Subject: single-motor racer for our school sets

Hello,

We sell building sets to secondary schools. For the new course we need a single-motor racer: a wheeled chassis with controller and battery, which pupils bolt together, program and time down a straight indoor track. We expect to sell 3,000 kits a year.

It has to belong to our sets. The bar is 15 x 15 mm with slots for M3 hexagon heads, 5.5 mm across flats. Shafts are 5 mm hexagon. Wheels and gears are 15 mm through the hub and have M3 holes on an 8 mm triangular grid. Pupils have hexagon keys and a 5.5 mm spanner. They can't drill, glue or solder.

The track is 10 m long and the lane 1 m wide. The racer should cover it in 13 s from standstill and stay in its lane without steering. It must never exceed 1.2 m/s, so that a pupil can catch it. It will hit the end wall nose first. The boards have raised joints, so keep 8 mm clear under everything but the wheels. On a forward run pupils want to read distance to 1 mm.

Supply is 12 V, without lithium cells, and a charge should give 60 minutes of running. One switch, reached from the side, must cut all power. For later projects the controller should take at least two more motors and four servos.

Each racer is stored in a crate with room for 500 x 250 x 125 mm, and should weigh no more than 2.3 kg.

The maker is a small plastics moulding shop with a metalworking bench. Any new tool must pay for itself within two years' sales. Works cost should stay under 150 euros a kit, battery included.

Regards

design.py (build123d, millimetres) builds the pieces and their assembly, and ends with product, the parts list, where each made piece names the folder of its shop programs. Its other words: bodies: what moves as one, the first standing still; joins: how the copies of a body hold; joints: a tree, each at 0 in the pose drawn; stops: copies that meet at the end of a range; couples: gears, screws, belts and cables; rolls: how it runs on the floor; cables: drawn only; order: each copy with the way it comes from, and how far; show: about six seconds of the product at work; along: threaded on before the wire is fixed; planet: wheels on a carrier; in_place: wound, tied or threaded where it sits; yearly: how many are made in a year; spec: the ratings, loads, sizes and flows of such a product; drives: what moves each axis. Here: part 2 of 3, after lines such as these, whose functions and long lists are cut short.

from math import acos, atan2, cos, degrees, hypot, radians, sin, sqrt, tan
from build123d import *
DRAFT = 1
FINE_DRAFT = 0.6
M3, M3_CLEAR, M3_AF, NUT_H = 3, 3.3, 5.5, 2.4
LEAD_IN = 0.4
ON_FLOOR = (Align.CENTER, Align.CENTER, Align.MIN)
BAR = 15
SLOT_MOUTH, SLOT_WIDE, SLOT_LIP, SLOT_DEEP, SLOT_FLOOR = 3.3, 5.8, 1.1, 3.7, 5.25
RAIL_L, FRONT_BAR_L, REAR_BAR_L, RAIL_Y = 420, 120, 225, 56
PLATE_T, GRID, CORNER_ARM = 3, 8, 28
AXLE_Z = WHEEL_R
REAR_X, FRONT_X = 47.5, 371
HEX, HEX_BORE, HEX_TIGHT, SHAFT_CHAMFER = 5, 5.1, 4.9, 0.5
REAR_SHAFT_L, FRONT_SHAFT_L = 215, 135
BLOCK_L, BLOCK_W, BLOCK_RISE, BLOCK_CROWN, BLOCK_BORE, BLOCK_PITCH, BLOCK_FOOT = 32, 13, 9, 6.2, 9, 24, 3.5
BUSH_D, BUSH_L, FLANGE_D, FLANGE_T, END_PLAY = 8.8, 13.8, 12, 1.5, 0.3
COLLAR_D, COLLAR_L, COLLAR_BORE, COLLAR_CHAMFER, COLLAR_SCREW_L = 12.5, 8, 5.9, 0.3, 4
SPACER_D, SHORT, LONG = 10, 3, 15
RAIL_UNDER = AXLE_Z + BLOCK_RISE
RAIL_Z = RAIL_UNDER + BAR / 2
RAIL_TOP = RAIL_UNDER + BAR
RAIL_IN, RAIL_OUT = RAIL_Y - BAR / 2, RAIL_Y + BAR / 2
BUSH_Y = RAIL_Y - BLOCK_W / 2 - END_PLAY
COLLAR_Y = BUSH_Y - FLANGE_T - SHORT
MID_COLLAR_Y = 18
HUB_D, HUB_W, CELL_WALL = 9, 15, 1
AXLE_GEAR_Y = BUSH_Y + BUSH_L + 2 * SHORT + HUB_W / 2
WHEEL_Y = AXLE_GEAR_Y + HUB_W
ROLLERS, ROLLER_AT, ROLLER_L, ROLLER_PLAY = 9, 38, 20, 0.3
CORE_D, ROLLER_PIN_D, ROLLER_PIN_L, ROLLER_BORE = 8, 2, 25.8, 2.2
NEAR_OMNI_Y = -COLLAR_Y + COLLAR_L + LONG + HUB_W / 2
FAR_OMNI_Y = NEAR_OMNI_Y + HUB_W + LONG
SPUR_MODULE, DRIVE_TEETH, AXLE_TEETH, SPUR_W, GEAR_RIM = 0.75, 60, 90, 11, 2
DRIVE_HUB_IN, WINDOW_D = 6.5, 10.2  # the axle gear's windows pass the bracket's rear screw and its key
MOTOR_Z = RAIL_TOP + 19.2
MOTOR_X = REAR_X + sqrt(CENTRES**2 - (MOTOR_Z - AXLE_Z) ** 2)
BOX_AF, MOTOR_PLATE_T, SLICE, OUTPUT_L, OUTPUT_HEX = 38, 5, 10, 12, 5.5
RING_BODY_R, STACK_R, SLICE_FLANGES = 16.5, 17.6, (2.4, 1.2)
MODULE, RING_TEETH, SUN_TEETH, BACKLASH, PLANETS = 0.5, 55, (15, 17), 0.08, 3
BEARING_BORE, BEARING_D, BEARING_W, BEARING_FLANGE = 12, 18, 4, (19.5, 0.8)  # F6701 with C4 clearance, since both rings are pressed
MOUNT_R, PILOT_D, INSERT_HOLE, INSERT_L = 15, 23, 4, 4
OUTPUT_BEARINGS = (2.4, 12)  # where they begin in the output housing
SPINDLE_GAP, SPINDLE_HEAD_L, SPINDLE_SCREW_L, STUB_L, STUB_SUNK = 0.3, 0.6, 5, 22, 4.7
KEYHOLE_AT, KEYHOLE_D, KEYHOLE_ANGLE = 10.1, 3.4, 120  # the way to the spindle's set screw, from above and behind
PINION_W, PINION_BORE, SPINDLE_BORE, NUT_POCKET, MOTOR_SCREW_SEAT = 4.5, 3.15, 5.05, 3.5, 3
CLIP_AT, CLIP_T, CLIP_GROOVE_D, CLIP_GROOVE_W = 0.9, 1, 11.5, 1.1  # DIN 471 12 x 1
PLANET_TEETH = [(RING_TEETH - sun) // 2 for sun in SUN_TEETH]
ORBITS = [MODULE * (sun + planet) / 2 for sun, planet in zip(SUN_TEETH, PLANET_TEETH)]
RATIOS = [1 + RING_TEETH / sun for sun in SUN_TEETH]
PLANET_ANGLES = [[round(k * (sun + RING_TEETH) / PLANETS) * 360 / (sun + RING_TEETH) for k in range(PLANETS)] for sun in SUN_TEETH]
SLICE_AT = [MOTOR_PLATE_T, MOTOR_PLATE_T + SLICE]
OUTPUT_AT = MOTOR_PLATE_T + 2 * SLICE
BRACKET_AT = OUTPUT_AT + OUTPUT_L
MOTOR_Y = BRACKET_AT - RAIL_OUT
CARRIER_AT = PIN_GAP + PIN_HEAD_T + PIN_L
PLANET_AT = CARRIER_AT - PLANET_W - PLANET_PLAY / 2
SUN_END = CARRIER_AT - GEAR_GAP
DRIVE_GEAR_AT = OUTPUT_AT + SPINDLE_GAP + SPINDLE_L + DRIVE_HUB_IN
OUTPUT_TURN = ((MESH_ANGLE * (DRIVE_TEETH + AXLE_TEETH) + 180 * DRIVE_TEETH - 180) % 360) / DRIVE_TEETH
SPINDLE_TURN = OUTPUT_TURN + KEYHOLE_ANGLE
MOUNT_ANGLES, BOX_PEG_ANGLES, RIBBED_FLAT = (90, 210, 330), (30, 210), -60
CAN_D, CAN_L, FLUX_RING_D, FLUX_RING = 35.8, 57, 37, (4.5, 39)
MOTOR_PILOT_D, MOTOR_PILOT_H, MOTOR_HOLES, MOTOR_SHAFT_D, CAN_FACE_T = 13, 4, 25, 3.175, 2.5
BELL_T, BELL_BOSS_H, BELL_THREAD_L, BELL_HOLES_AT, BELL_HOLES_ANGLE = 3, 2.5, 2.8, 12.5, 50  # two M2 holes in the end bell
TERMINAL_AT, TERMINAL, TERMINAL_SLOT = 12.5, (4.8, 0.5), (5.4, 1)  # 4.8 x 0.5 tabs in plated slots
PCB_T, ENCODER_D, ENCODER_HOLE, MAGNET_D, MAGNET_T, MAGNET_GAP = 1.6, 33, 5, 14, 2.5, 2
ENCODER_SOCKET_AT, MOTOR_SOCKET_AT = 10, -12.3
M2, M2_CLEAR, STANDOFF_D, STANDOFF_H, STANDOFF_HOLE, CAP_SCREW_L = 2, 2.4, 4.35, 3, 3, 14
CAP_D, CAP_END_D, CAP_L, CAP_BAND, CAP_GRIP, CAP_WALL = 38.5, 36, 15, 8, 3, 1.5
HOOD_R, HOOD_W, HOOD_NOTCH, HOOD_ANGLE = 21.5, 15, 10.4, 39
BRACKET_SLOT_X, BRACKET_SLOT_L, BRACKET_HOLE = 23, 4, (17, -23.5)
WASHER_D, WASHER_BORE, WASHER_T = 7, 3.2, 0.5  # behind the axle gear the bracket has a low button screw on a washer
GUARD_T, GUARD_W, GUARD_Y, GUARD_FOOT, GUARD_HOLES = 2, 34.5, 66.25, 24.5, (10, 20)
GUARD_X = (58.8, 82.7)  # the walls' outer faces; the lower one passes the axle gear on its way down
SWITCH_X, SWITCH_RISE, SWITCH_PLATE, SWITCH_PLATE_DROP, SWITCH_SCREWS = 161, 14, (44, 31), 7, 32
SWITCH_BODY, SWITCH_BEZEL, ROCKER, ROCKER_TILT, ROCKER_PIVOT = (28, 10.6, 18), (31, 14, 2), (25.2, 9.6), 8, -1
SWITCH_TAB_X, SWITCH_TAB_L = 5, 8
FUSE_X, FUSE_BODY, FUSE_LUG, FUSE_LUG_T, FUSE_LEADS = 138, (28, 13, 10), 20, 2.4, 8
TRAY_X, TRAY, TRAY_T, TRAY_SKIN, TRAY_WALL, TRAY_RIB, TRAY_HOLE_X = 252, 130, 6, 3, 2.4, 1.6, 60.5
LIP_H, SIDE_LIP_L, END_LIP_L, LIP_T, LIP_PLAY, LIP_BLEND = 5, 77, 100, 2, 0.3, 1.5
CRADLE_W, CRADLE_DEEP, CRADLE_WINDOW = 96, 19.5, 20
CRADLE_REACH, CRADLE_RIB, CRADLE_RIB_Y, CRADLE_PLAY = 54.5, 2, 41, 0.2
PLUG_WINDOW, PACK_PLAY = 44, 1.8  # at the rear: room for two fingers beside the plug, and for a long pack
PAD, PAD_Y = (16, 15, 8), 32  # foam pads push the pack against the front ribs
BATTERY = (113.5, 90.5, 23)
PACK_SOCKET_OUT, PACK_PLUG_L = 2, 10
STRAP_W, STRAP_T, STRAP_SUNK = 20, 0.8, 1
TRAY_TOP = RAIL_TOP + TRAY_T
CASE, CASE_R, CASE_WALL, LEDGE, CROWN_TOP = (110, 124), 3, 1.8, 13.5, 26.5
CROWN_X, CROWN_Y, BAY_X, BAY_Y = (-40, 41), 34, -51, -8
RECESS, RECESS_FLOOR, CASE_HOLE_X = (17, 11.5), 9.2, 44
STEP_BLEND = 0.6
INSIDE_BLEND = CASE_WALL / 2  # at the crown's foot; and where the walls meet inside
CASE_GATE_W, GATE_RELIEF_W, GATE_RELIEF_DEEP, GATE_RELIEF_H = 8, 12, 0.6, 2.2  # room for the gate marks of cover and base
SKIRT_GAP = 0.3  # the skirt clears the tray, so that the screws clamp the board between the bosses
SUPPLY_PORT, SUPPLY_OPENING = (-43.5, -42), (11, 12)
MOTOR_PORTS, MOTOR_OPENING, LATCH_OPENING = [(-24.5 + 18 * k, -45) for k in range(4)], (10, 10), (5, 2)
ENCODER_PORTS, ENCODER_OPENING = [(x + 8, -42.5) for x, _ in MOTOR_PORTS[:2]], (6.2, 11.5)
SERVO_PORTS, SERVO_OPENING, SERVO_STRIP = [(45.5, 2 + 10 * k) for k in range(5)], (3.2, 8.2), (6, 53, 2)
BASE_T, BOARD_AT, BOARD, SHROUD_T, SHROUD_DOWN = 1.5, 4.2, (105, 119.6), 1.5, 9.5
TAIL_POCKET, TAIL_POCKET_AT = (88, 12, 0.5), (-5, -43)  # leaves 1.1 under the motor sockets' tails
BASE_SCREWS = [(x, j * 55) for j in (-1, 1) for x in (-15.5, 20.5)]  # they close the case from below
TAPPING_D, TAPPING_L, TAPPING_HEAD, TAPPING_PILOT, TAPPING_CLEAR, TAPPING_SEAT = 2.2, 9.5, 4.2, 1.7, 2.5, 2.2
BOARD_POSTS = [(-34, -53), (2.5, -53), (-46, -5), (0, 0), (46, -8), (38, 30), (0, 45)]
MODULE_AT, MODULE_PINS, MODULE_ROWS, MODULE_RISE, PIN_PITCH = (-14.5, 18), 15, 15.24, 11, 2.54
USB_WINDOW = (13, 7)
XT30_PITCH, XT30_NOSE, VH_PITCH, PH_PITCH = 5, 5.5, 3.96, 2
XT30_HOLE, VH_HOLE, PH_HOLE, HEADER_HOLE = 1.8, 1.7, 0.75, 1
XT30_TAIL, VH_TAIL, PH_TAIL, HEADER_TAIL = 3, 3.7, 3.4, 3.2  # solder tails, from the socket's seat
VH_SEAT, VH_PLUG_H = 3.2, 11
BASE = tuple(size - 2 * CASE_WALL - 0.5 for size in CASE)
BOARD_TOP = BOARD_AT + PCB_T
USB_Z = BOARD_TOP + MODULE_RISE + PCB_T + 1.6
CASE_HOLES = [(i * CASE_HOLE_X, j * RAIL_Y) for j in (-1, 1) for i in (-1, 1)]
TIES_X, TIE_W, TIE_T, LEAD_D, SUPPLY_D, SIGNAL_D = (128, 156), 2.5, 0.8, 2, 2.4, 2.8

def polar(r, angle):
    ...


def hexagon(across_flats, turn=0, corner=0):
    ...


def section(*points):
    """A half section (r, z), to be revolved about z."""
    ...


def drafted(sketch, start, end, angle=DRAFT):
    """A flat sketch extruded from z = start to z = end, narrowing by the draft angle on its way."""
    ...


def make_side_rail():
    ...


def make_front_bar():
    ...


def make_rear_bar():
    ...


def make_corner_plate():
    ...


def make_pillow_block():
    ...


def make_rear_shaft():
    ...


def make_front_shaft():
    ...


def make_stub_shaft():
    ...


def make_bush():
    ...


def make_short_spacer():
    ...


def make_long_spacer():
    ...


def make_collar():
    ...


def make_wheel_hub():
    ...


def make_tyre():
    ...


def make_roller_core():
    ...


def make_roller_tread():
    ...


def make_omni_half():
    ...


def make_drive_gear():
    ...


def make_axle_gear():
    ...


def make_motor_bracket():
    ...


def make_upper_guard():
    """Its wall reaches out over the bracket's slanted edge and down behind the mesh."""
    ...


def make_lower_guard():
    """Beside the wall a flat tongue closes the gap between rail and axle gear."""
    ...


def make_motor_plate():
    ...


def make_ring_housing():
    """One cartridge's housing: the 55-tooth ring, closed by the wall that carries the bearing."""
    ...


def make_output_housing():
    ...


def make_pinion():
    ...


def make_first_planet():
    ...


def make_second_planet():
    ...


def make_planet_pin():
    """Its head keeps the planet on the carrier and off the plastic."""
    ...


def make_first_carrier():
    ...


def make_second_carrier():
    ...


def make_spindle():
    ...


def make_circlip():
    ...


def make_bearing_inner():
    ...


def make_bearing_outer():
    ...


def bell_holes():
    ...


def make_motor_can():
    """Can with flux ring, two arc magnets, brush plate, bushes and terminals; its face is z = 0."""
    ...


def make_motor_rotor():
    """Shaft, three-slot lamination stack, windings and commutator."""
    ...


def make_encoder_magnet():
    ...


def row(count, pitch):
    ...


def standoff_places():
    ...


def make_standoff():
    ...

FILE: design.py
def make_encoder_board():
    with BuildPart() as board:
        with BuildSketch():
            Circle(ENCODER_D / 2)
            Circle(ENCODER_HOLE / 2, mode=Mode.SUBTRACT)
            with PolarLocations(TERMINAL_AT, 2, 90):
                SlotOverall(*TERMINAL_SLOT, rotation=90, mode=Mode.SUBTRACT)
            with Locations(*[(ENCODER_SOCKET_AT, y) for y in row(4, PH_PITCH)]):
                Circle(PH_HOLE / 2, mode=Mode.SUBTRACT)
            with Locations(*[(MOTOR_SOCKET_AT, y) for y in row(2, VH_PITCH)]):
                Circle(VH_HOLE / 2, mode=Mode.SUBTRACT)
            with Locations(*standoff_places()):
                Circle(STANDOFF_HOLE / 2, mode=Mode.SUBTRACT)
        extrude(amount=PCB_T)
    return board.part


def cap_room():
    """The cap's inside: a slip fit on the can, and the room for the board."""
    r, step, top = CAN_D / 2 + 0.15, CAP_GRIP + 0.3, CAP_L - CAP_WALL
    with BuildPart() as room:
        revolve(section((0, 0), (r + 0.15, 0), (r, 0.3), (r, step), (r - 0.8, step), (r - 0.9, CAP_BAND + 1), (CAP_END_D / 2 - CAP_WALL, top), (0, top)), Axis.Z)
    return room.part


def cap_notches():
    """The ways in for the encoder's plug, and opposite it for the motor's."""
    with BuildSketch() as side:
        with Locations((HOOD_R, 0)):
            Rectangle(12, HOOD_NOTCH)
    with BuildSketch() as end:
        with Locations((MOTOR_SOCKET_AT - 2, 0)):
            Rectangle(11, 9)
    return [drafted(side.sketch, CAP_BAND, CAP_L, -DRAFT), drafted(end.sketch, CAP_BAND + 3, CAP_L, -DRAFT)]


def make_encoder_cap():
    r = CAP_D / 2
    with BuildPart() as cap:
        revolve(section((0, 0), (r - 0.1, 0), (r, CAP_BAND), (CAP_END_D / 2, CAP_L - 0.5), (CAP_END_D / 2 - 0.5, CAP_L), (0, CAP_L)), Axis.Z)
        with BuildSketch(Plane.XY.offset(CAP_BAND)):
            Polygon((11, -15.4), (HOOD_R, -HOOD_W / 2), (HOOD_R, HOOD_W / 2), (11, 15.4), align=None)
        extrude(amount=CAP_L - CAP_BAND, taper=3 * DRAFT)
        add(cap_room(), mode=Mode.SUBTRACT)
        add(cap_notches(), mode=Mode.SUBTRACT)
        seat = CAP_GRIP + STANDOFF_H + PCB_T
        with Locations(*[(x, y, seat) for x, y in standoff_places()]):  # two screws clamp cap, board and standoffs to the motor's end bell
            Cone(STANDOFF_D / 2 + 0.2, STANDOFF_D / 2 + 0.3, CAP_L - CAP_WALL - seat, align=ON_FLOOR)
            Hole(M2_CLEAR / 2)
    return cap.part


# ---------------------------------------------------------------- switch, fuse, battery

def make_switch_plate():
    with BuildPart() as plate:
        with BuildSketch() as outline:
            with Locations((0, SWITCH_PLATE[1] / 2 - SWITCH_PLATE_DROP)):
                Rectangle(*SWITCH_PLATE)
            chamfer(outline.vertices(), 4.5)
            fillet(outline.vertices(), 1)
        extrude(amount=PLATE_T, taper=DRAFT)
        with Locations((0, SWITCH_RISE)):
            Box(SWITCH_BODY[0] + 0.2, SWITCH_BODY[1] + 0.2, 4 * PLATE_T, mode=Mode.SUBTRACT)
        with GridLocations(SWITCH_SCREWS / 2, 0, 3, 1):
            Hole(M3_CLEAR / 2)
    return plate.part


def make_switch_body():
    (length, width, deep), floor = SWITCH_BODY, ROCKER_PIVOT - 2
    with BuildPart() as body:
        Box(*SWITCH_BEZEL, align=ON_FLOOR)
        chamfer(body.edges().group_by(Axis.Z)[-1], 0.5)
        with Locations((0, 0, -deep)):
            Box(length, width, deep, align=ON_FLOOR)
        with BuildSketch(Plane.XZ):  # snap wings behind the plate
            for side in (-1, 1):
                Polygon(*[(side * x, z) for x, z in [(length / 2, -PLATE_T), (length / 2, -PLATE_T - 7), (length / 2 + 0.6, -PLATE_T)][::side]], align=None)
        extrude(amount=3, both=True)
        with Locations((0, 0, floor)):
            Box(ROCKER[0] + 1.6, ROCKER[1] + 0.2, 10, align=ON_FLOOR, mode=Mode.SUBTRACT)
        with Locations((0, 0, ROCKER_PIVOT)):
            Cylinder(0.85, width, rotation=(90, 0, 0), mode=Mode.SUBTRACT)
        with Locations(*[(side * SWITCH_TAB_X, 0, -deep - SWITCH_TAB_L) for side in (-1, 1)]):  # 6.3 mm tabs
            Box(0.8, 6.3, SWITCH_TAB_L, align=ON_FLOOR)
    return body.part


def make_switch_rocker():
    end = ROCKER[0] / 2
    heel = (end * sin(radians(ROCKER_TILT)) - 2) / cos(radians(ROCKER_TILT))
    with BuildPart() as rocker:
        with BuildSketch(Plane.XZ):
            with BuildLine():
                ThreePointArc((-end, 5), (0, 3.9), (end, 5))
                Polyline((end, 5), (end, heel), (0, -1.6), (-end, heel), (-end, 5))
            make_face()
        extrude(amount=ROCKER[1] / 2, both=True)
        Cylinder(0.8, SWITCH_BODY[1], rotation=(90, 0, 0))
    return rocker.part


def make_fuse_holder():
    length, width, high = FUSE_BODY
    with BuildPart() as holder:
        with BuildSketch():
            RectangleRounded(length, width, 2)
        extrude(amount=high)
        with BuildSketch():
            SlotCenterToCenter(2 * FUSE_LUG, 8)
        extrude(amount=FUSE_LUG_T)
        with GridLocations(2 * FUSE_LUG, 0, 2, 1):
            Hole(M3_CLEAR / 2)
        with Locations((0, -width / 2, high / 2)):  # the blade fuse pulls out upward
            Box(11, 6, 3.8)
    return holder.part


def pack_socket():
    """On the battery's rear end: z points rearward, and x from plus to minus."""
    return Pos(-BATTERY[0] / 2 - PACK_SOCKET_OUT, 0) * Rot(0, -90, 0) * Rot(0, 0, 90)


def make_battery():
    with BuildPart() as pack:
        with BuildSketch(Plane.XZ):
            SlotOverall(BATTERY[0], BATTERY[2])
        extrude(amount=BATTERY[1] / 2, both=True)
        extrude(pack_socket() * xt30(0), PACK_SOCKET_OUT + 1, dir=(1, 0, 0))
        extrude(pack_socket() * xt30(0.59), XT30_NOSE, dir=(-1, 0, 0))
    return pack.part


def make_strap():
    """Round the battery and through the tray; z = 0 is the battery's top."""
    high = BATTERY[2] + TRAY_T - STRAP_SUNK
    with BuildPart() as strap:
        with BuildSketch(Plane.YZ):
            with Locations((0, high / 2 - BATTERY[2])):
                RectangleRounded(BATTERY[1] + 2 * STRAP_T, high + 2 * STRAP_T, STRAP_T)
                Rectangle(BATTERY[1], high, mode=Mode.SUBTRACT)
        extrude(amount=STRAP_W / 2, both=True)
    return strap.part


def make_cable_tie():
    wide = BAR + SIGNAL_D + 0.2
    with BuildPart() as tie:
        with BuildSketch(Plane.YZ):
            with Locations((BAR / 2 - wide / 2, 0)):
                RectangleRounded(wide + 2 * TIE_T, BAR + 2 * TIE_T, TIE_T)
                Rectangle(wide, BAR, mode=Mode.SUBTRACT)
        extrude(amount=TIE_W / 2, both=True)
        with Locations((0, BAR / 2 + 2, -BAR / 4)):
            Box(TIE_W + 2, 3.5, 4)
    return tie.part


# ---------------------------------------------------------------- tray and controller

def cradle_room():
    """The battery's room between the ribs: round at the top, and open below."""
    r, end = BATTERY[2] / 2 + CRADLE_PLAY, (BATTERY[0] - BATTERY[2] + PACK_PLAY - CRADLE_PLAY) / 2
    with BuildPart() as room:
        with BuildSketch(Plane.XZ.shift_origin(((CRADLE_PLAY - PACK_PLAY) / 2, 0, -BATTERY[2] / 2))):
            SlotCenterToCenter(2 * end, 2 * r)
            Polygon((end + r, 0), (-end - r, 0), (-end - r - 0.4, -r), (end + r + 0.4, -r), align=None)
        extrude(amount=CRADLE_W / 2, both=True)
    return room.part


def make_foam_pad():
    with BuildPart() as pad:
        Box(*PAD, align=ON_FLOOR)
    return pad.part


def tray_holes():
    return [(i * TRAY_HOLE_X, j * RAIL_Y) for j in (-1, 1) for i in (-1, 1)]


def make_tray():
    h, cradle_ribs = TRAY / 2, []
    with BuildPart() as tray:
        for side, window, reach in ((-1, PLUG_WINDOW, CRADLE_REACH + PACK_PLAY), (1, CRADLE_WINDOW, CRADLE_REACH)):
            wall_l, ribs = (CRADLE_W - window) / 2, [j * y for y in ((window + CRADLE_RIB) / 2, CRADLE_RIB_Y) for j in (-1, 1)]
            cradle_ribs += [(side * h / 2, y) for y in ribs]
            with BuildSketch(mode=Mode.PRIVATE) as cradle:
                with Locations(*[(side * (h - TRAY_WALL / 2), j * (window + wall_l) / 2) for j in (-1, 1)]):
                    Rectangle(TRAY_WALL, wall_l)
                with Locations(*[(side * (h + reach) / 2, y) for y in ribs]):
                    Rectangle(h - reach, CRADLE_RIB)
            add(drafted(cradle.sketch, 0, -CRADLE_DEEP, FINE_DRAFT))
        add(cradle_room(), mode=Mode.SUBTRACT)
        with BuildSketch():
            RectangleRounded(TRAY, TRAY, 1.5)
        extrude(amount=TRAY_T, taper=DRAFT)
        with BuildSketch():  # ribbed underside
            Rectangle(TRAY - 2 * TRAY_WALL, TRAY - 2 * TRAY_WALL)
            with GridLocations(0, 2 * RAIL_Y, 1, 2):
                Rectangle(TRAY, CRADLE_RIB, mode=Mode.SUBTRACT)
            with Locations(*cradle_ribs):
                Rectangle(h + STRAP_W + 6, CRADLE_RIB, mode=Mode.SUBTRACT)
            with Locations(*[(i * x, 0) for x in (STRAP_W / 2 + 3, CASE_HOLE_X) for i in (-1, 1)]):
                Rectangle(TRAY_RIB, TRAY, mode=Mode.SUBTRACT)
            with Locations(*tray_holes(), *CASE_HOLES):
                Circle(INSERT_HOLE, mode=Mode.SUBTRACT)
        extrude(amount=TRAY_T - TRAY_SKIN, mode=Mode.SUBTRACT)
        side_lip = h - 0.15 - CASE[1] / 2 - LIP_PLAY
        for side in (-1, 1):
            for middle, size, axis in (((0, side * (h - 0.15 - side_lip / 2)), (SIDE_LIP_L, side_lip), Axis.Y),
                                       ((side * (CASE[0] / 2 + LIP_PLAY + LIP_T / 2), 0), (LIP_T, END_LIP_L), Axis.X)):
                with BuildPart() as lip:
                    with BuildSketch(Plane.XY.offset(TRAY_T)):
                        with Locations(middle):
                            Rectangle(*size)
                    extrude(amount=LIP_H, taper=DRAFT)
                    fillet(lip.edges().group_by(Axis.Z)[-1].filter_by(axis), 2)
        lip_feet = [edge for edge in tray.edges().filter_by(Axis.Y) if abs(edge.center().Z - TRAY_T) < 0.01 and abs(abs(edge.center().X) - SIDE_LIP_L / 2) < 0.01]
        fillet(lip_feet, LIP_BLEND)
        with Locations((-CASE[0] / 2 - LIP_PLAY, 0, TRAY_T)):  # the rear lip clears the cover's gate mark
            Box(2 * GATE_RELIEF_DEEP, GATE_RELIEF_W, LIP_H, align=ON_FLOOR, mode=Mode.SUBTRACT)
        with Locations((0, 0, TRAY_T)):  # the strap's channel and slots
            Box(STRAP_W + 1, BATTERY[1] + 1, 2 * STRAP_SUNK, mode=Mode.SUBTRACT)
            with GridLocations(0, BATTERY[1] + 2, 1, 2):
                Box(STRAP_W + 1, 2, 2 * TRAY_T, mode=Mode.SUBTRACT)
        with Locations(*tray_holes(), *CASE_HOLES):
            Hole(M3_CLEAR / 2)
        with Locations(*CASE_HOLES):  # the controller's screws go into brass inserts, set from below
            Cylinder(INSERT_HOLE / 2, INSERT_L + 0.5, align=ON_FLOOR, mode=Mode.SUBTRACT)
    return tray.part


def case_body(inset):
    """The controller's outer form, or with an inset the room in it."""
    (length, width), x0, x1 = CASE, CROWN_X[0] + inset, CROWN_X[1] - inset
    with BuildPart() as body:
        with BuildSketch():
            RectangleRounded(length - 2 * inset, width - 2 * inset, CASE_R - inset)
        extrude(amount=LEDGE - inset, taper=DRAFT)
        with BuildSketch(mode=Mode.PRIVATE) as recesses:
            with GridLocations(length, width, 2, 2):
                RectangleRounded(2 * (RECESS[0] + inset), 2 * (RECESS[1] + inset), 2 + inset)
        add(drafted(recesses.sketch, RECESS_FLOOR - inset, LEDGE, -DRAFT), mode=Mode.SUBTRACT)
        with BuildSketch(mode=Mode.PRIVATE) as crown:
            y, bay_x, bay_y = CROWN_Y - inset, BAY_X + inset, BAY_Y - inset
            Polygon((bay_x, -y), (x1, -y), (x1, y), (x0, y), (x0, bay_y), (bay_x, bay_y), align=None)
            nook = crown.vertices().sort_by_distance((x0, bay_y, 0))[0]
            fillet([v for v in crown.vertices() if (v - nook).center().length > 1], CASE_R - inset)
            fillet(crown.vertices().sort_by_distance((x0, bay_y, 0))[0], CASE_R + inset)
        add(drafted(crown.sketch, LEDGE - inset, CROWN_TOP - inset))
        fillet(body.faces().filter_by(Plane.XY).group_by(Axis.Z)[2][0].inner_wires()[0].edges(), INSIDE_BLEND + inset)
        if inset:
            _, steps, ledge, roof = body.faces().filter_by(Plane.XY).group_by(Axis.Z)
            rim = lambda edge: abs(edge.center().X) > length / 2 - CASE_R or abs(edge.center().Y) > width / 2 - CASE_R
            risers = [edge for edge in body.edges() if RECESS_FLOOR - inset + 1 < edge.center().Z < LEDGE - inset - 1 and rim(edge)]
            fillet([*roof.edges(), *ledge[0].outer_wire().edges(), *steps.edges().filter_by(rim), *risers], INSIDE_BLEND)
        else:
            fillet(body.edges().group_by(Axis.Z)[-1], 1)
            fillet(body.faces().filter_by(Plane.XY).group_by(Axis.Z)[2][0].outer_wire().edges(), STEP_BLEND)
            steps = [edge for face in body.faces().filter_by(Plane.XY).group_by(Axis.Z)[1] for edge in face.edges()]
            fillet([edge for edge in steps if abs(edge.center().X) > length / 2 - CASE_R / 2 or abs(edge.center().Y) > width / 2 - CASE_R / 2], STEP_BLEND)
    return body.part


def case_room():
    """The room in the cover; a relief in the front skirt clears the base's gate mark."""
    with BuildPart() as room:
        add(case_body(CASE_WALL))
        with BuildSketch():
            with Locations((CASE[0] / 2 - CASE_WALL, 0)):
                RectangleRounded(2 * GATE_RELIEF_DEEP, GATE_RELIEF_W, 0.5)
        extrude(amount=GATE_RELIEF_H, taper=DRAFT)
    return room.part


def port_openings(grown=0):
    with BuildSketch() as openings:
        latches = [(x, y - MOTOR_OPENING[1] / 2 - LATCH_OPENING[1] / 2) for x, y in MOTOR_PORTS]
        for places, (length, width) in (([SUPPLY_PORT], SUPPLY_OPENING), (MOTOR_PORTS, MOTOR_OPENING), (latches, LATCH_OPENING), (ENCODER_PORTS, ENCODER_OPENING)):
            with Locations(*places):
                Rectangle(length + 2 * grown, width + 2 * grown)
    return openings.sketch


def usb_window(depth):
    with BuildPart() as window:
        with BuildSketch(Plane.YZ.offset(CROWN_X[0] + CASE_WALL + 0.5)):
            with Locations((MODULE_AT[1], USB_Z - SKIRT_GAP)):
                RectangleRounded(*USB_WINDOW, 2)
        extrude(amount=-depth)
    return window.part


def make_controller_cover():
    strip_x, strip_y = SERVO_PORTS[0][0], SERVO_PORTS[2][1] - 0.5
    with BuildPart() as cover:
        add(case_body(0))
        with BuildSketch(Plane.XY.offset(LEDGE)):
            with Locations((strip_x, strip_y)):
                RectangleRounded(*SERVO_STRIP[:2], 0.6)
        extrude(amount=SERVO_STRIP[2], taper=DRAFT)
        add(case_room(), mode=Mode.SUBTRACT)
        extrude(Plane.XY.offset(SHROUD_DOWN) * port_openings(SHROUD_T), LEDGE - CASE_WALL - SHROUD_DOWN + 0.5)
        add(drafted(port_openings(), SHROUD_DOWN, LEDGE, -DRAFT), mode=Mode.SUBTRACT)
        with BuildSketch(mode=Mode.PRIVATE) as servo_openings:
            with Locations(*SERVO_PORTS):
                Rectangle(*SERVO_OPENING)
        add(drafted(servo_openings.sketch, LEDGE - CASE_WALL, LEDGE + SERVO_STRIP[2], -DRAFT), mode=Mode.SUBTRACT)
        with Locations(*[(x, y, BOARD_TOP - SKIRT_GAP) for x, y in CASE_HOLES]):  # bosses that clamp the board
            Cone(3, 3.1, RECESS_FLOOR - CASE_WALL - BOARD_TOP + SKIRT_GAP, align=ON_FLOOR)
        with Locations(*CASE_HOLES):
            Hole(M3_CLEAR / 2)
        with Locations(*[(x, y, BOARD_TOP - SKIRT_GAP) for x, y in BASE_SCREWS]):  # bosses for the base's screws
            boss_l = LEDGE - CASE_WALL - BOARD_TOP + SKIRT_GAP
            Cone(TAPPING_D, TAPPING_D + 0.1, boss_l, align=ON_FLOOR)
            Cylinder(TAPPING_PILOT / 2, boss_l + 0.4, align=ON_FLOOR, mode=Mode.SUBTRACT)
            Cone(TAPPING_PILOT / 2 + LEAD_IN, TAPPING_PILOT / 2, LEAD_IN, align=ON_FLOOR, mode=Mode.SUBTRACT)
        add(usb_window(CASE_WALL + 1), mode=Mode.SUBTRACT)
    return cover.part


def make_controller_base():
    """Lies inside the cover's skirt and carries the board; four sunk screws close the case."""
    with BuildPart() as base:
        with BuildSketch():
            RectangleRounded(*BASE, CASE_R - CASE_WALL)
        extrude(amount=BASE_T, taper=DRAFT)
        chamfer(base.edges().group_by(Axis.Z)[-1], LEAD_IN)
        with BuildSketch(Plane.XY.offset(BASE_T)):
            with Locations(TAIL_POCKET_AT):
                RectangleRounded(*TAIL_POCKET[:2], 2)
        extrude(amount=-TAIL_POCKET[2], mode=Mode.SUBTRACT)
        with Locations(*CASE_HOLES):
            Cone(3.2, 3, BOARD_AT, align=ON_FLOOR)
            Hole(M3_CLEAR / 2)
        with Locations(*BASE_SCREWS):
            Cone(3.9, 3.7, BOARD_AT, align=ON_FLOOR)
            Hole(TAPPING_CLEAR / 2)
            Cylinder(TAPPING_HEAD / 2 + 0.3, TAPPING_SEAT, align=ON_FLOOR, mode=Mode.SUBTRACT)
        with Locations(*BOARD_POSTS):
            Cone(1.2, 1, BOARD_AT, align=ON_FLOOR)
    return base.part


def module_pins():
    return [(x, y) for y in row(2, MODULE_ROWS) for x in row(MODULE_PINS, PIN_PITCH)]


def make_control_board():
    with BuildPart() as board:
        with BuildSketch():
            RectangleRounded(*BOARD, 2)
            holes = [(M3_CLEAR, CASE_HOLES), (TAPPING_CLEAR, BASE_SCREWS),
                     (XT30_HOLE, [(SUPPLY_PORT[0], SUPPLY_PORT[1] + y) for y in row(2, XT30_PITCH)]),
                     (VH_HOLE, [(x + dx, y) for x, y in MOTOR_PORTS for dx in row(2, VH_PITCH)]),
                     (PH_HOLE, [(x, y + dy) for x, y in ENCODER_PORTS for dy in row(4, PH_PITCH)]),
                     (HEADER_HOLE, [(x, y + dy) for x, y in SERVO_PORTS for dy in row(3, PIN_PITCH)]),
                     (HEADER_HOLE, [(MODULE_AT[0] + x, MODULE_AT[1] + y) for x, y in module_pins()])]
            for d, places in holes:
                with Locations(*places):
                    Circle(d / 2, mode=Mode.SUBTRACT)
        extrude(amount=PCB_T)
    return board.part


# ---------------------------------------------------------------- sockets, plugs and the processor module

def legs(places, hole, tail):
    with BuildPart() as pins:
        with Locations(*places):
            Cylinder(hole / 2 - 0.03, tail, align=(Align.CENTER, Align.CENTER, Align.MAX))
    return pins.part


def make_processor_module():
    with BuildPart() as module:
        with GridLocations(0, MODULE_ROWS, 1, 2):
            Box(MODULE_PINS * PIN_PITCH, PIN_PITCH, MODULE_RISE, align=ON_FLOOR)
        with Locations((0, 0, MODULE_RISE)):
            Box(43.2, 17.8, PCB_T, align=ON_FLOOR)
        with Locations((13, 0, MODULE_RISE + PCB_T)):
            Box(14.3, 10.4, 1.9, align=ON_FLOOR)
        with BuildSketch(Plane.YZ.offset(-23)):  # USB-C
            with Locations((0, USB_Z - BOARD_TOP - 0.01)):
                SlotOverall(8.9, 3.2)
        extrude(amount=7.4)
        add(legs(module_pins(), HEADER_HOLE, HEADER_TAIL))
    return module.part


def xt30(shrunk):
    """The XT30's outline: two cut corners at the minus pole key it."""
    with BuildSketch() as outline:
        Rectangle(10.2 - 2 * shrunk, 5.2 - 2 * shrunk)
        chamfer(outline.vertices().group_by(Axis.X)[-1], 1.5 - shrunk / 2)
    return outline.sketch


def make_supply_socket():
    with BuildPart() as socket:
        extrude(xt30(0), 8)
        extrude(Plane.XY.offset(2.5) * xt30(0.6), 6, mode=Mode.SUBTRACT)
        add(legs([(x, 0) for x in row(2, XT30_PITCH)], XT30_HOLE, XT30_TAIL))
    return socket.part


def make_supply_plug():
    with BuildPart() as plug:
        extrude(xt30(0.59), XT30_NOSE)
        extrude(Plane.XY.offset(XT30_NOSE) * xt30(0), 6)
    return plug.part


def make_battery_plug():
    with BuildPart() as plug:
        extrude(xt30(0), PACK_PLUG_L)
        extrude(xt30(0.6), XT30_NOSE, mode=Mode.SUBTRACT)
    return plug.part


def make_motor_socket():
    with BuildPart() as socket:
        with Locations((0, 1.4)):
            Box(7.9, 6.8, VH_SEAT, align=ON_FLOOR)
        with Locations((0, -3)):
            Box(5.5, 2, VH_SEAT, align=ON_FLOOR)
        with Locations((0, -3.4)):
            Box(4, 1.2, 8.4, align=ON_FLOOR)
        with GridLocations(VH_PITCH, 0, 2, 1):
            Cylinder(0.6, 8.4, align=ON_FLOOR)
        add(legs([(x, 0) for x in row(2, VH_PITCH)], VH_HOLE, VH_TAIL))
    return socket.part


def make_motor_plug():
    with BuildPart() as plug:
        Box(7.9, 5.4, VH_PLUG_H, align=ON_FLOOR)
        with Locations((0, -3.9, 5.4)):
            Box(4, 2.6, 4, align=ON_FLOOR)
        with GridLocations(VH_PITCH, 0, 2, 1):
            Cylinder(0.59, 7, align=ON_FLOOR, mode=Mode.SUBTRACT)
    return plug.part


def make_encoder_socket():
    with BuildPart() as socket:
        Box(9.9, 4.5, 6, align=ON_FLOOR)
        with Locations((0, 0, 1.5)):
            Box(8.9, 3.5, 6, align=ON_FLOOR, mode=Mode.SUBTRACT)
        add(legs([(x, 0) for x in row(4, PH_PITCH)], PH_HOLE, PH_TAIL))
    return socket.part


def make_servo_header():
    """Its pins end below the top of the cover's strip."""
    with BuildPart() as header:
        Box(PIN_PITCH, 3 * PIN_PITCH, PIN_PITCH, align=ON_FLOOR)
        with GridLocations(0, PIN_PITCH, 1, 3):
            Box(0.64, 0.64, 8.5, align=ON_FLOOR)
        add(legs([(0, y) for y in row(3, PIN_PITCH)], HEADER_HOLE, HEADER_TAIL))
    return header.part


def make_side_socket():
    with BuildPart() as socket:
        with Locations((2.7, 0)):
            Box(7.6, 9.9, 4.8, align=ON_FLOOR)
        with Locations((5, 0, 0.8)):
            Box(6, 8.9, 3.5, align=ON_FLOOR, mode=Mode.SUBTRACT)
        add(legs([(0, y) for y in row(4, PH_PITCH)], PH_HOLE, PH_TAIL))
    return socket.part


def make_encoder_plug():
    with BuildPart() as plug:
        Box(8.92, 3.52, 7.5, align=ON_FLOOR)
        with Locations((0, 0, 7.5)):
            Box(9.8, 3.52, 1.5, align=ON_FLOOR)
    return plug.part


# ---------------------------------------------------------------- standard parts

def shank(length, d=M3):
    tip = 0.12 * d
    return section((0, 0), (0, -length), (d / 2 - tip, -length), (d / 2, tip - length), (d / 2, 0))


def hex_head(high):
    with BuildPart() as head:
        extrude(hexagon(M3_AF), high)
        revolve(section((0, 0), (M3_AF / 2 - 0.05, 0), (3.3, 0.4), (3.3, high - 0.4), (M3_AF / 2 - 0.05, high), (0, high)), Axis.Z, mode=Mode.INTERSECT)
    return head.part


def make_hex_screw(length):
    with BuildPart() as screw:
        add(hex_head(2))
        revolve(shank(length), Axis.Z)
    return screw.part


def make_nut():
    with BuildPart() as nut:
        add(hex_head(NUT_H))
        Hole(M3 / 2)
    return nut.part


def make_lock_nut():
    with BuildPart() as nut:
        add(hex_head(NUT_H))
        revolve(section((0, NUT_H), (2.6, NUT_H), (2.6, 3.5), (2.2, 4), (0, 4)), Axis.Z)
        Hole(M3 / 2)
    return nut.part


def make_cap_screw(length, d=M3, head=5.5, key=2.5):
    with BuildPart() as screw:
        Cylinder(head / 2, d, align=ON_FLOOR)
        chamfer(screw.edges().group_by(Axis.Z)[-1], 0.2)
        extrude(Plane.XY.offset(0.45 * d) * hexagon(key), d, mode=Mode.SUBTRACT)
        revolve(shank(length, d), Axis.Z)
    return screw.part


def make_button_screw(length):
    with BuildPart() as screw:
        with BuildSketch(Plane.XZ):
            with BuildLine():
                Polyline((1.2, 1.65), (0, 1.65), (0, 0), (2.85, 0), (2.85, 0.25))
                RadiusArc((2.85, 0.25), (1.2, 1.65), -3)
            make_face()
        revolve(axis=Axis.Z)
        extrude(Plane.XY.offset(0.6) * hexagon(2), 2, mode=Mode.SUBTRACT)
        revolve(shank(length), Axis.Z)
    return screw.part


def make_set_screw(length):
    with BuildPart() as screw:
        revolve(shank(length), Axis.Z)
        extrude(hexagon(1.5), -1.5, mode=Mode.SUBTRACT)
    return screw.part


def make_tapping_screw():
    r, head = TAPPING_D / 2, TAPPING_HEAD / 2
    with BuildPart() as screw:
        revolve(section((0, -TAPPING_L), (0.2, -TAPPING_L), (r, 0.8 * TAPPING_D - TAPPING_L), (r, 0), (head, 0), (head, 1.05), (1.4, 1.8), (0, 1.8)), Axis.Z)
        with BuildSketch(Plane.XY.offset(0.8)):
            for turn in (0, 90):
                Rectangle(2, 0.5, rotation=turn)
        extrude(amount=1, mode=Mode.SUBTRACT)
    return screw.part


def make_washer():
    with BuildPart() as washer:
        Cylinder(WASHER_D / 2, WASHER_T, align=ON_FLOOR)
        Hole(WASHER_BORE / 2)
    return washer.part


def make_insert():
    with BuildPart() as insert:
        Cylinder(INSERT_HOLE / 2, INSERT_L, align=(Align.CENTER, Align.CENTER, Align.MAX))
        Hole(M3 / 2)
    return insert.part


def make_pin(d, length):
    with BuildPart() as pin:
        Cylinder(d / 2, length, align=ON_FLOOR)
        chamfer(pin.edges().filter_by(GeomType.CIRCLE), 0.2)
    return pin.part


# ---------------------------------------------------------------- places

FLIP = Rot(180, 0, 0)
SIDES = (-1, 1)


def across(x, y, z, side=-1):
    """A frame whose z points to the near (-1) or far (1) side, and whose x points forward."""
    return Pos(x, y, z) * Rot(-90 * side, 0, 0)

def rear(y, side=-1):
    return across(REAR_X, y, AXLE_Z, side)


def front(y, side=-1):
    return across(FRONT_X, y, AXLE_Z, side)


def drive(along, turn=0):
    return across(MOTOR_X, MOTOR_Y - along, MOTOR_Z) * Rot(0, 0, turn)


def tail(behind):
    """Behind the motor: z points away from it, x to the encoder's plug."""
    return drive(-behind, HOOD_ANGLE) * FLIP


def on_board(place, rise=0, turn=0):
    return Pos(TRAY_X + place[0], place[1], TRAY_TOP + BOARD_TOP + rise) * Rot(0, 0, turn)


def point(place, x=0, y=0, z=0):
    return [round(v, 3) for v in (place * Pos(x, y, z)).position]


def way(place, x=0, y=0, z=1):
    return [round(v, 6) for v in (place * Pos(x, y, z)).position - place.position]


CARRIER_TURNS = [OUTPUT_TURN * RATIOS[1], OUTPUT_TURN]
ROTOR_TURN = CARRIER_TURNS[0] * RATIOS[0] + (PLANET_TEETH[0] + 1) % 2 * 180 / SUN_TEETH[0]
PIN_PLACES = [[drive(SLICE_AT[s], CARRIER_TURNS[s] + a) * Pos(ORBITS[s], 0) for a in PLANET_ANGLES[s]] for s in (0, 1)]
PLANET_PLACES = [[pin * Pos(0, 0, PLANET_AT) * Rot(0, 0, -(CARRIER_TURNS[s] + a) * RING_TEETH / PLANET_TEETH[s]) for pin, a in zip(PIN_PLACES[s], PLANET_ANGLES[s])] for s in (0, 1)]
BEARING_PLACES = [*[drive(at + SLICE - BEARING_W) for at in SLICE_AT], drive(OUTPUT_AT + OUTPUT_BEARINGS[0]), drive(OUTPUT_AT + OUTPUT_BEARINGS[1] + BEARING_W) * FLIP]

# Slot frames: on the bar's face, z out of the slot, x along it
CORNERS = [Pos(x, side * RAIL_Y, RAIL_TOP) * Rot(0, 0, turn) for x, side, turn in
           ((-BAR / 2, -1, 0), (-BAR / 2, 1, 270), (RAIL_L + BAR / 2, -1, 90), (RAIL_L + BAR / 2, 1, 180))]
ARMS = [[corner * Rot(0, 0, turn) * Pos(k * GRID, 0) for turn in (0, 90) for k in (2, 3)] for corner in CORNERS]
ON_RAILS = [p for arms in ARMS for p in arms if 0 < p.position.X < RAIL_L]
ON_BARS = [p for arms in ARMS for p in arms if not 0 < p.position.X < RAIL_L]
HIDDEN_SLOT = across(MOTOR_X - BRACKET_SLOT_X, -RAIL_OUT, RAIL_Z)
SIDE_SLOTS = [across(MOTOR_X + BRACKET_SLOT_X, -RAIL_OUT, RAIL_Z), *[across(SWITCH_X + s * SWITCH_SCREWS / 2, -RAIL_OUT, RAIL_Z) for s in SIDES]]
FUSE_SLOTS = [across(FUSE_X + s * FUSE_LUG, -RAIL_IN, RAIL_Z, 1) for s in SIDES]
TRAY_SLOTS = [Pos(TRAY_X + x, y, RAIL_TOP) for x, y in tray_holes()]
BLOCKS = [Pos(x, side * RAIL_Y, RAIL_UNDER) * FLIP for x in (REAR_X, FRONT_X) for side in SIDES]
BLOCK_SLOTS = [block * Pos(s * BLOCK_PITCH / 2, 0) for block in BLOCKS for s in SIDES]
UPPER_GUARD = Pos(GUARD_X[0], -GUARD_Y, RAIL_TOP) * Rot(0, 0, 180)
LOWER_GUARD = Pos(GUARD_X[1], -GUARD_Y, RAIL_UNDER - GUARD_T)
GUARD_SLOTS = [*[Pos(GUARD_X[0] - x, -RAIL_Y, RAIL_TOP) for x in GUARD_HOLES], *[Pos(GUARD_X[1] + x, -RAIL_Y, RAIL_UNDER) * FLIP for x in GUARD_HOLES]]
HEAD_IN_SLOT, NUT_IN_SLOT = Pos(0, 0, -SLOT_LIP) * FLIP, Pos(0, 0, -SLOT_LIP - NUT_H)

COLLARS = [*[rear(s * (COLLAR_Y - COLLAR_L / 2)) for s in SIDES], rear(MID_COLLAR_Y), *[rear(s * (WHEEL_Y + (HUB_W + COLLAR_L) / 2)) for s in SIDES],
           *[front(s * (COLLAR_Y - COLLAR_L / 2)) for s in SIDES], front(FAR_OMNI_Y + (HUB_W + COLLAR_L) / 2)]
SHORT_SPACERS = [*[rear(s * (COLLAR_Y + SHORT / 2)) for s in SIDES], *[rear(s * (BUSH_Y + BUSH_L + k * SHORT)) for k in (0.5, 1.5) for s in SIDES],
                 *[front(s * (COLLAR_Y + SHORT / 2)) for s in SIDES]]
LONG_SPACERS = [rear(AXLE_GEAR_Y), *[front(NEAR_OMNI_Y + s * (HUB_W + LONG) / 2) for s in SIDES]]
# The far omni wheel sits one flat of the shaft further round, which puts its rollers in the near wheel's gaps.
OMNIS = [front(NEAR_OMNI_Y), front(FAR_OMNI_Y) * Rot(0, 0, 60)]
ROLLER_PLACES = [omni * Rot(0, 0, k * 360 / ROLLERS) * Pos(0, ROLLER_AT) * Rot(0, 90, 0) for omni in OMNIS for k in range(ROLLERS)]
SWITCH = across(SWITCH_X, -RAIL_OUT - PLATE_T, RAIL_Z + SWITCH_RISE)
FUSE = across(FUSE_X, -RAIL_IN, RAIL_Z, 1)
BATTERY_PLACE = Pos(TRAY_X, 0, RAIL_TOP - BATTERY[2] / 2)
PADS = [Pos(TRAY_X - TRAY / 2 + TRAY_WALL, s * PAD_Y, RAIL_TOP) * Rot(0, FINE_DRAFT, 0) * Pos(0, 0, -BATTERY[2] / 2) * Rot(0, 90, 0) * Rot(0, 0, 90) for s in SIDES]
CASE_PLACES = [Pos(TRAY_X + x, y, RAIL_TOP) for x, y in CASE_HOLES]
ENCODER = tail(CAN_L + STANDOFF_H)
MOTOR_SOCKETS = [*[on_board(p) for p in MOTOR_PORTS], ENCODER * Pos(MOTOR_SOCKET_AT, 0, PCB_T) * Rot(0, 0, -90)]
ENCODER_PLUGS = [on_board(ENCODER_PORTS[0], 1.5, 90), ENCODER * Pos(ENCODER_SOCKET_AT + 2, 0, PCB_T + 2.55) * Rot(0, 90, 0) * Rot(0, 0, 90)]
SUPPLY_PLUG, MOTOR_PLUGS = on_board(SUPPLY_PORT, 2.5, 90), [MOTOR_SOCKETS[k] * Pos(0, 0, VH_SEAT) for k in (0, -1)]

if __name__ == "__main__":
    rail, corner_plate, block, bush, collar = make_side_rail(), make_corner_plate(), make_pillow_block(), make_bush(), make_collar()
    short_spacer, long_spacer, wheel_hub, tyre = make_short_spacer(), make_long_spacer(), make_wheel_hub(), make_tyre()
    half, roller_core, roller_tread, roller_pin = make_omni_half(), make_roller_core(), make_roller_tread(), make_pin(ROLLER_PIN_D, ROLLER_PIN_L)
    ring, first_planet, second_planet, planet_pin = make_ring_housing(), make_first_planet(), make_second_planet(), make_planet_pin()
    inner, outer, insert, tie = make_bearing_inner(), make_bearing_outer(), make_insert(), make_cable_tie()
    motor_socket, motor_plug, encoder_socket, encoder_plug = make_motor_socket(), make_motor_plug(), make_encoder_socket(), make_encoder_plug()
    servo_header, guard_screw = make_servo_header(), make_button_screw(6)
    hex_screw, tray_screw, case_screw, nut, lock_nut = make_hex_screw(8), make_hex_screw(16), make_hex_screw(16), make_nut(), make_lock_nut()
    stack_screw, button_screw, set_screw = make_cap_screw(30), make_button_screw(8), make_set_screw(COLLAR_SCREW_L)
    standoff, cap_screw, base_screw, pad = make_standoff(), make_cap_screw(CAP_SCREW_L, M2, 3.8, 1.5), make_tapping_screw(), make_foam_pad()
    assembly = Compound(children=[
        *[Pos(0, s * RAIL_Y, RAIL_Z) * Rot(0, 90, 0) * rail for s in SIDES],  # Side rail
        across(RAIL_L + BAR / 2, FRONT_BAR_L / 2, RAIL_Z) * make_front_bar(),  # Front bar-1
        across(-BAR / 2, REAR_BAR_L / 2, RAIL_Z) * make_rear_bar(),  # Rear bar-1
        *[p * corner_plate for p in CORNERS],  # Corner plate
        *[p * block for p in BLOCKS],  # Pillow block
        rear(REAR_SHAFT_L / 2) * make_rear_shaft(),  # Rear shaft-1
        front(FRONT_SHAFT_L / 2) * make_front_shaft(),  # Front shaft-1
        *[axle(s * BUSH_Y, s) * bush for axle in (rear, front) for s in SIDES],  # Bush
        *[p * collar for p in COLLARS],  # Collar
        *[p * Pos(-HEX / 2 - COLLAR_SCREW_L, 0) * Rot(0, -90, 0) * set_screw for p in COLLARS],  # Set screw
        *[p * short_spacer for p in SHORT_SPACERS],  # Short spacer
        *[p * long_spacer for p in LONG_SPACERS],  # Long spacer
        rear(-AXLE_GEAR_Y, 1) * make_axle_gear(),  # Axle gear-1
        *[rear(s * WHEEL_Y) * wheel_hub for s in SIDES],  # Wheel hub
        *[rear(s * WHEEL_Y) * tyre for s in SIDES],  # Tyre
        *[p * Rot(0, turn, 0) * half for p in OMNIS for turn in (0, 180)],  # Omni half
        *[p * roller_core for p in ROLLER_PLACES],  # Roller core
        *[p * roller_tread for p in ROLLER_PLACES],  # Roller tread
        *[p * Pos(0, 0, -ROLLER_PIN_L / 2) * roller_pin for p in ROLLER_PLACES],  # Roller pin
        drive(0) * make_motor_can(),  # Motor can-1
        drive(0, ROTOR_TURN) * make_motor_rotor(),  # Motor rotor-1
        ENCODER * make_encoder_board(),  # Encoder board-1
        ENCODER * Pos(ENCODER_SOCKET_AT, 0, PCB_T) * make_side_socket(),  # Side socket-1
        ENCODER * Pos(0, 0, PCB_T + MAGNET_GAP) * make_encoder_magnet(),  # Encoder magnet-1
        tail(CAN_L - CAP_GRIP) * make_encoder_cap(),  # Encoder cap-1
        *[ENCODER * Pos(x, y) * FLIP * standoff for x, y in standoff_places()],  # Standoff
        *[tail(CAN_L - CAP_GRIP + CAP_L) * Pos(x, y) * cap_screw for x, y in standoff_places()],  # Cap screw
        drive(0) * make_motor_plate(),  # Motor plate-1
        drive(MOTOR_PLATE_T + SUN_END - PINION_W, ROTOR_TURN) * make_pinion(),  # Pinion-1
        *[drive(at) * ring for at in SLICE_AT],  # Ring housing
        *[p * first_planet for p in PLANET_PLACES[0]],  # First planet
        *[p * second_planet for p in PLANET_PLACES[1]],  # Second planet
        *[p * Pos(0, 0, CARRIER_AT) * planet_pin for pins in PIN_PLACES for p in pins],  # Planet pin
        drive(SLICE_AT[0] + CARRIER_AT, CARRIER_TURNS[0]) * make_first_carrier(),  # First carrier-1
        drive(SLICE_AT[1] + CARRIER_AT, CARRIER_TURNS[1]) * make_second_carrier(),  # Second carrier-1
        *[p * inner for p in BEARING_PLACES],  # Bearing inner
        *[p * outer for p in BEARING_PLACES],  # Bearing outer
        drive(OUTPUT_AT) * make_output_housing(),  # Output housing-1
        *[drive(BRACKET_AT) * Pos(*polar(MOUNT_R, a)) * insert for a in MOUNT_ANGLES],  # Insert
        *[p * FLIP * insert for p in CASE_PLACES],  # Insert
        drive(OUTPUT_AT + SPINDLE_GAP, SPINDLE_TURN) * make_spindle(),  # Spindle-1
        drive(OUTPUT_AT + SPINDLE_GAP + CLIP_AT, OUTPUT_TURN) * make_circlip(),  # Circlip-1
        drive(OUTPUT_AT + KEYHOLE_AT, SPINDLE_TURN) * Pos(HEX / 2 + SPINDLE_SCREW_L, 0) * Rot(0, 90, 0) * make_set_screw(SPINDLE_SCREW_L),  # Spindle screw-1
        drive(DRIVE_GEAR_AT + HUB_W - DRIVE_HUB_IN - STUB_SUNK - STUB_L, OUTPUT_TURN) * make_stub_shaft(),  # Stub shaft-1
        drive(DRIVE_GEAR_AT, OUTPUT_TURN) * make_drive_gear(),  # Drive gear-1
        drive(BRACKET_AT) * make_motor_bracket(),  # Motor bracket-1
        UPPER_GUARD * make_upper_guard(),  # Upper guard-1
        LOWER_GUARD * make_lower_guard(),  # Lower guard-1
        *[p * Pos(0, 0, GUARD_T) * guard_screw for p in GUARD_SLOTS],  # Guard screw
        *[drive(OUTPUT_AT + OUTPUT_HEX, 60 * k) * Pos(STACK_R, 0) * stack_screw for k in range(6)],  # Stack screw
        *[drive(MOTOR_SCREW_SEAT) * Pos(0, s * MOTOR_HOLES / 2) * button_screw for s in SIDES],  # Button screw
        *[drive(BRACKET_AT + PLATE_T) * Pos(*polar(MOUNT_R, a)) * button_screw for a in MOUNT_ANGLES],  # Button screw
        HIDDEN_SLOT * Pos(0, 0, PLATE_T + WASHER_T) * button_screw,  # Button screw-6
        HIDDEN_SLOT * Pos(0, 0, PLATE_T) * make_washer(),  # Washer-1
        across(SWITCH_X, -RAIL_OUT, RAIL_Z) * make_switch_plate(),  # Switch plate-1
        SWITCH * make_switch_body(),  # Switch body-1
        SWITCH * Pos(0, 0, ROCKER_PIVOT) * Rot(0, ROCKER_TILT, 0) * make_switch_rocker(),  # Switch rocker-1
        FUSE * make_fuse_holder(),  # Fuse holder-1
        Pos(TRAY_X, 0, RAIL_TOP) * make_tray(),  # Tray-1
        *[p * pad for p in PADS],  # Foam pad
        BATTERY_PLACE * make_battery(),  # Battery-1
        BATTERY_PLACE * pack_socket() * make_battery_plug(),  # Battery plug-1
        Pos(TRAY_X, 0, RAIL_TOP) * make_strap(),  # Strap-1
        Pos(TRAY_X, 0, TRAY_TOP) * make_controller_base(),  # Controller base-1
        Pos(TRAY_X, 0, TRAY_TOP + BOARD_AT) * make_control_board(),  # Control board-1
        Pos(TRAY_X, 0, TRAY_TOP + SKIRT_GAP) * make_controller_cover(),  # Controller cover-1
        *[Pos(TRAY_X + x, y, TRAY_TOP + TAPPING_SEAT) * FLIP * base_screw for x, y in BASE_SCREWS],  # Base screw
        on_board(MODULE_AT) * make_processor_module(),  # Processor module-1
        on_board(SUPPLY_PORT, 0, 90) * make_supply_socket(),  # Supply socket-1
        *[p * motor_socket for p in MOTOR_SOCKETS],  # Motor socket
        *[on_board(p, 0, 90) * encoder_socket for p in ENCODER_PORTS],  # Encoder socket
        *[on_board(p) * servo_header for p in SERVO_PORTS],  # Servo header
        SUPPLY_PLUG * make_supply_plug(),  # Supply plug-1
        *[p * motor_plug for p in MOTOR_PLUGS],  # Motor plug
        *[p * encoder_plug for p in ENCODER_PLUGS],  # Encoder plug
        *[Pos(x, RAIL_Y, RAIL_Z) * tie for x in TIES_X],  # Cable tie
        *[p * HEAD_IN_SLOT * hex_screw for p in ON_RAILS + ON_BARS + SIDE_SLOTS + FUSE_SLOTS],  # Hex screw
        *[p * Pos(0, 0, BLOCK_FOOT) * hex_screw for p in BLOCK_SLOTS],  # Hex screw
        *[p * HEAD_IN_SLOT * tray_screw for p in TRAY_SLOTS],  # Tray screw
        *[p * Pos(0, 0, TRAY_T + SKIRT_GAP + RECESS_FLOOR) * case_screw for p in CASE_PLACES],  # Case screw
        *[p * Pos(0, 0, PLATE_T) * lock_nut for p in ON_RAILS + ON_BARS + SIDE_SLOTS],  # Lock nut
        *[p * Pos(0, 0, FUSE_LUG_T) * lock_nut for p in FUSE_SLOTS],  # Lock nut
        *[p * Pos(0, 0, TRAY_T) * lock_nut for p in TRAY_SLOTS],  # Lock nut
        *[p * NUT_IN_SLOT * nut for p in [*BLOCK_SLOTS, HIDDEN_SLOT]],  # Nut
        *[drive(NUT_POCKET - NUT_H, 60 * k) * Pos(STACK_R, 0) * nut for k in range(6)],  # Nut
        *[p * NUT_IN_SLOT * nut for p in GUARD_SLOTS],  # Nut
    ])


def copies(name, *numbers):
    return [f"{name}-{n}" for n in numbers]


def run(name, first, last):
    return copies(name, *range(first, last + 1))


def made(name, material, finish, **more):
    return {name: {"folder": name.lower().replace(" ", "_"), "material": material, "finish": finish, **more}}


def bought(what, finish, material, grams, **more):
    return {"bought": what, "finish": finish, "material": material, "grams": grams, **more}


def put(names, direction=None, travel=20):
    step = {"put": [names] if isinstance(names, str) else names}
    return {**step, "from": direction, "travel": travel} if direction else step


def threaded_on(direction, travel, *names):
    return [put(name, direction, travel) for name in names]


def hinge(name, on, place, **more):
    return {"name": name, "type": "hinge", "on": on, "moves": name, "at": point(place), "axis": way(place), **more}


UP, DOWN, AHEAD, BEHIND, NEAR, FAR = [0, 0, 1], [0, 0, -1], [1, 0, 0], [-1, 0, 0], [0, -1, 0], [0, 1, 0]
NYLON, FILLED, POLYESTER, ACETAL, BAR_ALLOY = "PA6", "PA6-GF30", "PBT-GF30", "acetal (POM)", "aluminium 6063-T6"
BLACK, DARK, GREY, PALE, WHITE, PURPLE, RUBBER = "#161616 plastic", "#333333 plastic", "#8c8c8c plastic", "#c4c4c4 plastic", "white plastic", "#5000aa plastic", "#282828 rubber"
MOTOR = "brushed DC motor 550, 12 V 15 W, 6000 rpm, with rear shaft and tapped end bell"
BEARING, ROCKER_SWITCH = "flanged ball bearing F6701 12x18x4, clearance C4", "rocker switch 30 x 13, 20 A"
PLANET_NAMES = ["First planet", "Second planet"]
STAGES = [(s, k, f"planet {PLANETS * s + k + 1}") for s in (0, 1) for k in range(PLANETS)]
SPUR_RATIO = AXLE_TEETH / DRIVE_TEETH
REDUCTION = RATIOS[0] * RATIOS[1] * SPUR_RATIO
STALL_TORQUE, FREE_RPM, EFFICIENCY = 0.105, 6000, 0.75


def collar_steps(number, direction, travel):
    return [put(f"Collar-{number}", direction, travel), put(f"Set screw-{number}", way(COLLARS[number - 1], -1, 0, 0), 8)]


def omni_steps(wheel):
    numbers = range(ROLLERS * wheel + 1, ROLLERS * (wheel + 1) + 1)
    rollers = [{"group": f"roller {n}", "steps": [put(f"Roller core-{n}"), *threaded_on(way(ROLLER_PLACES[n - 1]), 30, f"Roller tread-{n}", f"Roller pin-{n}")]} for n in numbers]
    steps = [put(f"Omni half-{2 * wheel + 2}"), *[put(f"@roller {n}", NEAR) for n in numbers], put(f"Omni half-{2 * wheel + 1}", NEAR)]
    return [*rollers, {"group": f"omni wheel {wheel + 1}", "steps": steps}]


def cartridge_steps(stage, carrier_name):
    """The pins are riveted over their planets first, so a cartridge is one unit that loses nothing."""
    n, pins = stage + 1, run("Planet pin", PLANETS * stage + 1, PLANETS * (stage + 1))
    return [{"group": f"carrier {n}", "steps": [put(carrier_name), *threaded_on(FAR, 10, run(PLANET_NAMES[stage], 1, PLANETS), pins)]},
            {"group": f"cartridge {n}", "steps": [put(f"Ring housing-{n}"), put([f"Bearing outer-{n}", f"Bearing inner-{n}"], FAR), put(f"@carrier {n}", FAR)]}]


def wire(d, colour, *points):
    return {"d": d, "finish": f"{colour} plastic", "through": [["frame", *p] if len(p) == 2 else ["frame", p] for p in points]}


def motor_lead(side, colour):
    """From the plug in the motor's cap, along the far rail and across behind the tray, to the first motor port."""
    y, z = RAIL_IN - LEAD_D / 2 - 0.3, RAIL_Z - 2.5 + side * 1.2
    plug, start = [p * Pos(side * VH_PITCH / 2, 0, VH_PLUG_H) for p in MOTOR_PLUGS]
    x, top = plug.position.X, plug.position.Z
    return wire(LEAD_D, colour, (point(start), FAR), ([start.position.X + 10, 59 - side * 1.5, start.position.Z - 2], [1, 0, -0.15]),
                ([106, y - 2 - side * 1.5, 71 + side * 1.2], [0.6, -0.4, -0.6]),
                ([TIES_X[0] - 6, y, z], AHEAD), ([TIES_X[1] + 3, y, z], AHEAD), ([179 - side * 1.1, 30, z + 3], NEAR), ([179 - side * 1.1, -12, z + 6], [0, -1, 0.3]),
                ([187 - side * 1.6, -40 - side, 86], [0.4, -0.5, 0.75]), ([x - 12, -52 - side * 1.3, top + 9], AHEAD), (point(plug), DOWN))


PACK_ENDS = [point(BATTERY_PLACE * pack_socket(), x, 0, PACK_PLUG_L) for x in row(2, XT30_PITCH)]
SWITCH_TABS = [point(SWITCH, s * SWITCH_TAB_X, 0, -SWITCH_BODY[2] - SWITCH_TAB_L) for s in SIDES]
FUSE_ENDS = [point(FUSE, s * FUSE_LEADS, 0, FUSE_BODY[2]) for s in SIDES]
SUPPLY_ENDS = [point(SUPPLY_PLUG, x, 0, 11.5) for x in row(2, XT30_PITCH)]

product = {
    "name": "Single-motor school racer",
    "yearly": 3000,
    "pieces": {
        **made("Side rail", BAR_ALLOY, "aluminium"), **made("Front bar", BAR_ALLOY, "aluminium"), **made("Rear bar", BAR_ALLOY, "aluminium"),
        **made("Corner plate", FILLED, GREY), **made("Pillow block", NYLON, DARK), **made("Bush", ACETAL, DARK),
        **made("Short spacer", ACETAL, DARK), **made("Long spacer", ACETAL, DARK), **made("Collar", "free-cutting steel 11SMnPb30", "zinc steel"),
        **made("Rear shaft", "stainless steel 303", "stainless steel"), **made("Front shaft", "stainless steel 303", "stainless steel"),
        **made("Stub shaft", "stainless steel 303", "stainless steel"),
        **made("Wheel hub", NYLON, PALE), **made("Tyre", "TPU", RUBBER),
        **made("Omni half", NYLON, "#b0b0b0 plastic"), **made("Roller core", NYLON, DARK), **made("Roller tread", "TPU", RUBBER),
        **made("Drive gear", ACETAL, DARK), **made("Axle gear", ACETAL, DARK), **made("Motor bracket", "aluminium 5052-H32", "aluminium"),
        **made("Upper guard", "aluminium 5052-H32", "aluminium"), **made("Lower guard", "aluminium 5052-H32", "aluminium"),
        **made("Motor plate", POLYESTER, "#484848 plastic"), **made("Ring housing", POLYESTER, "#484848 plastic"), **made("Output housing", POLYESTER, "#484848 plastic"),
        **made("Planet pin", "cold-heading steel C10C", "steel", set=True), **made("Spindle", "free-cutting steel 11SMnPb30", "steel"),
        **made("First planet", "sintered steel", "steel"), **made("Second planet", "sintered steel", "steel"),
        **made("First carrier", "sintered steel", "steel"), **made("Second carrier", "sintered steel", "steel"),
        **made("Encoder board", "FR4", "green plastic"), **made("Encoder cap", "ABS", BLACK), **made("Switch plate", FILLED, BLACK),
        **made("Tray", "ABS", PALE), **made("Controller base", "ABS", PURPLE), **made("Controller cover", "ABS", PURPLE), **made("Control board", "FR4", "green plastic"),
        "Motor can": bought(MOTOR, "#d0d0d0 paint", "steel", 150, threads=[
            *[{"male": False, "d": M3, "pitch": 0.5, "from": [0, y, 0], "to": [0, y, -CAN_FACE_T]} for y in row(2, MOTOR_HOLES)],
            *[{"male": False, "d": M2, "pitch": 0.4, "from": [x, y, -CAN_L], "to": [x, y, BELL_THREAD_L - CAN_L]} for x, y in bell_holes()]]),
        "Motor rotor": bought(MOTOR, "copper", "steel", 75),
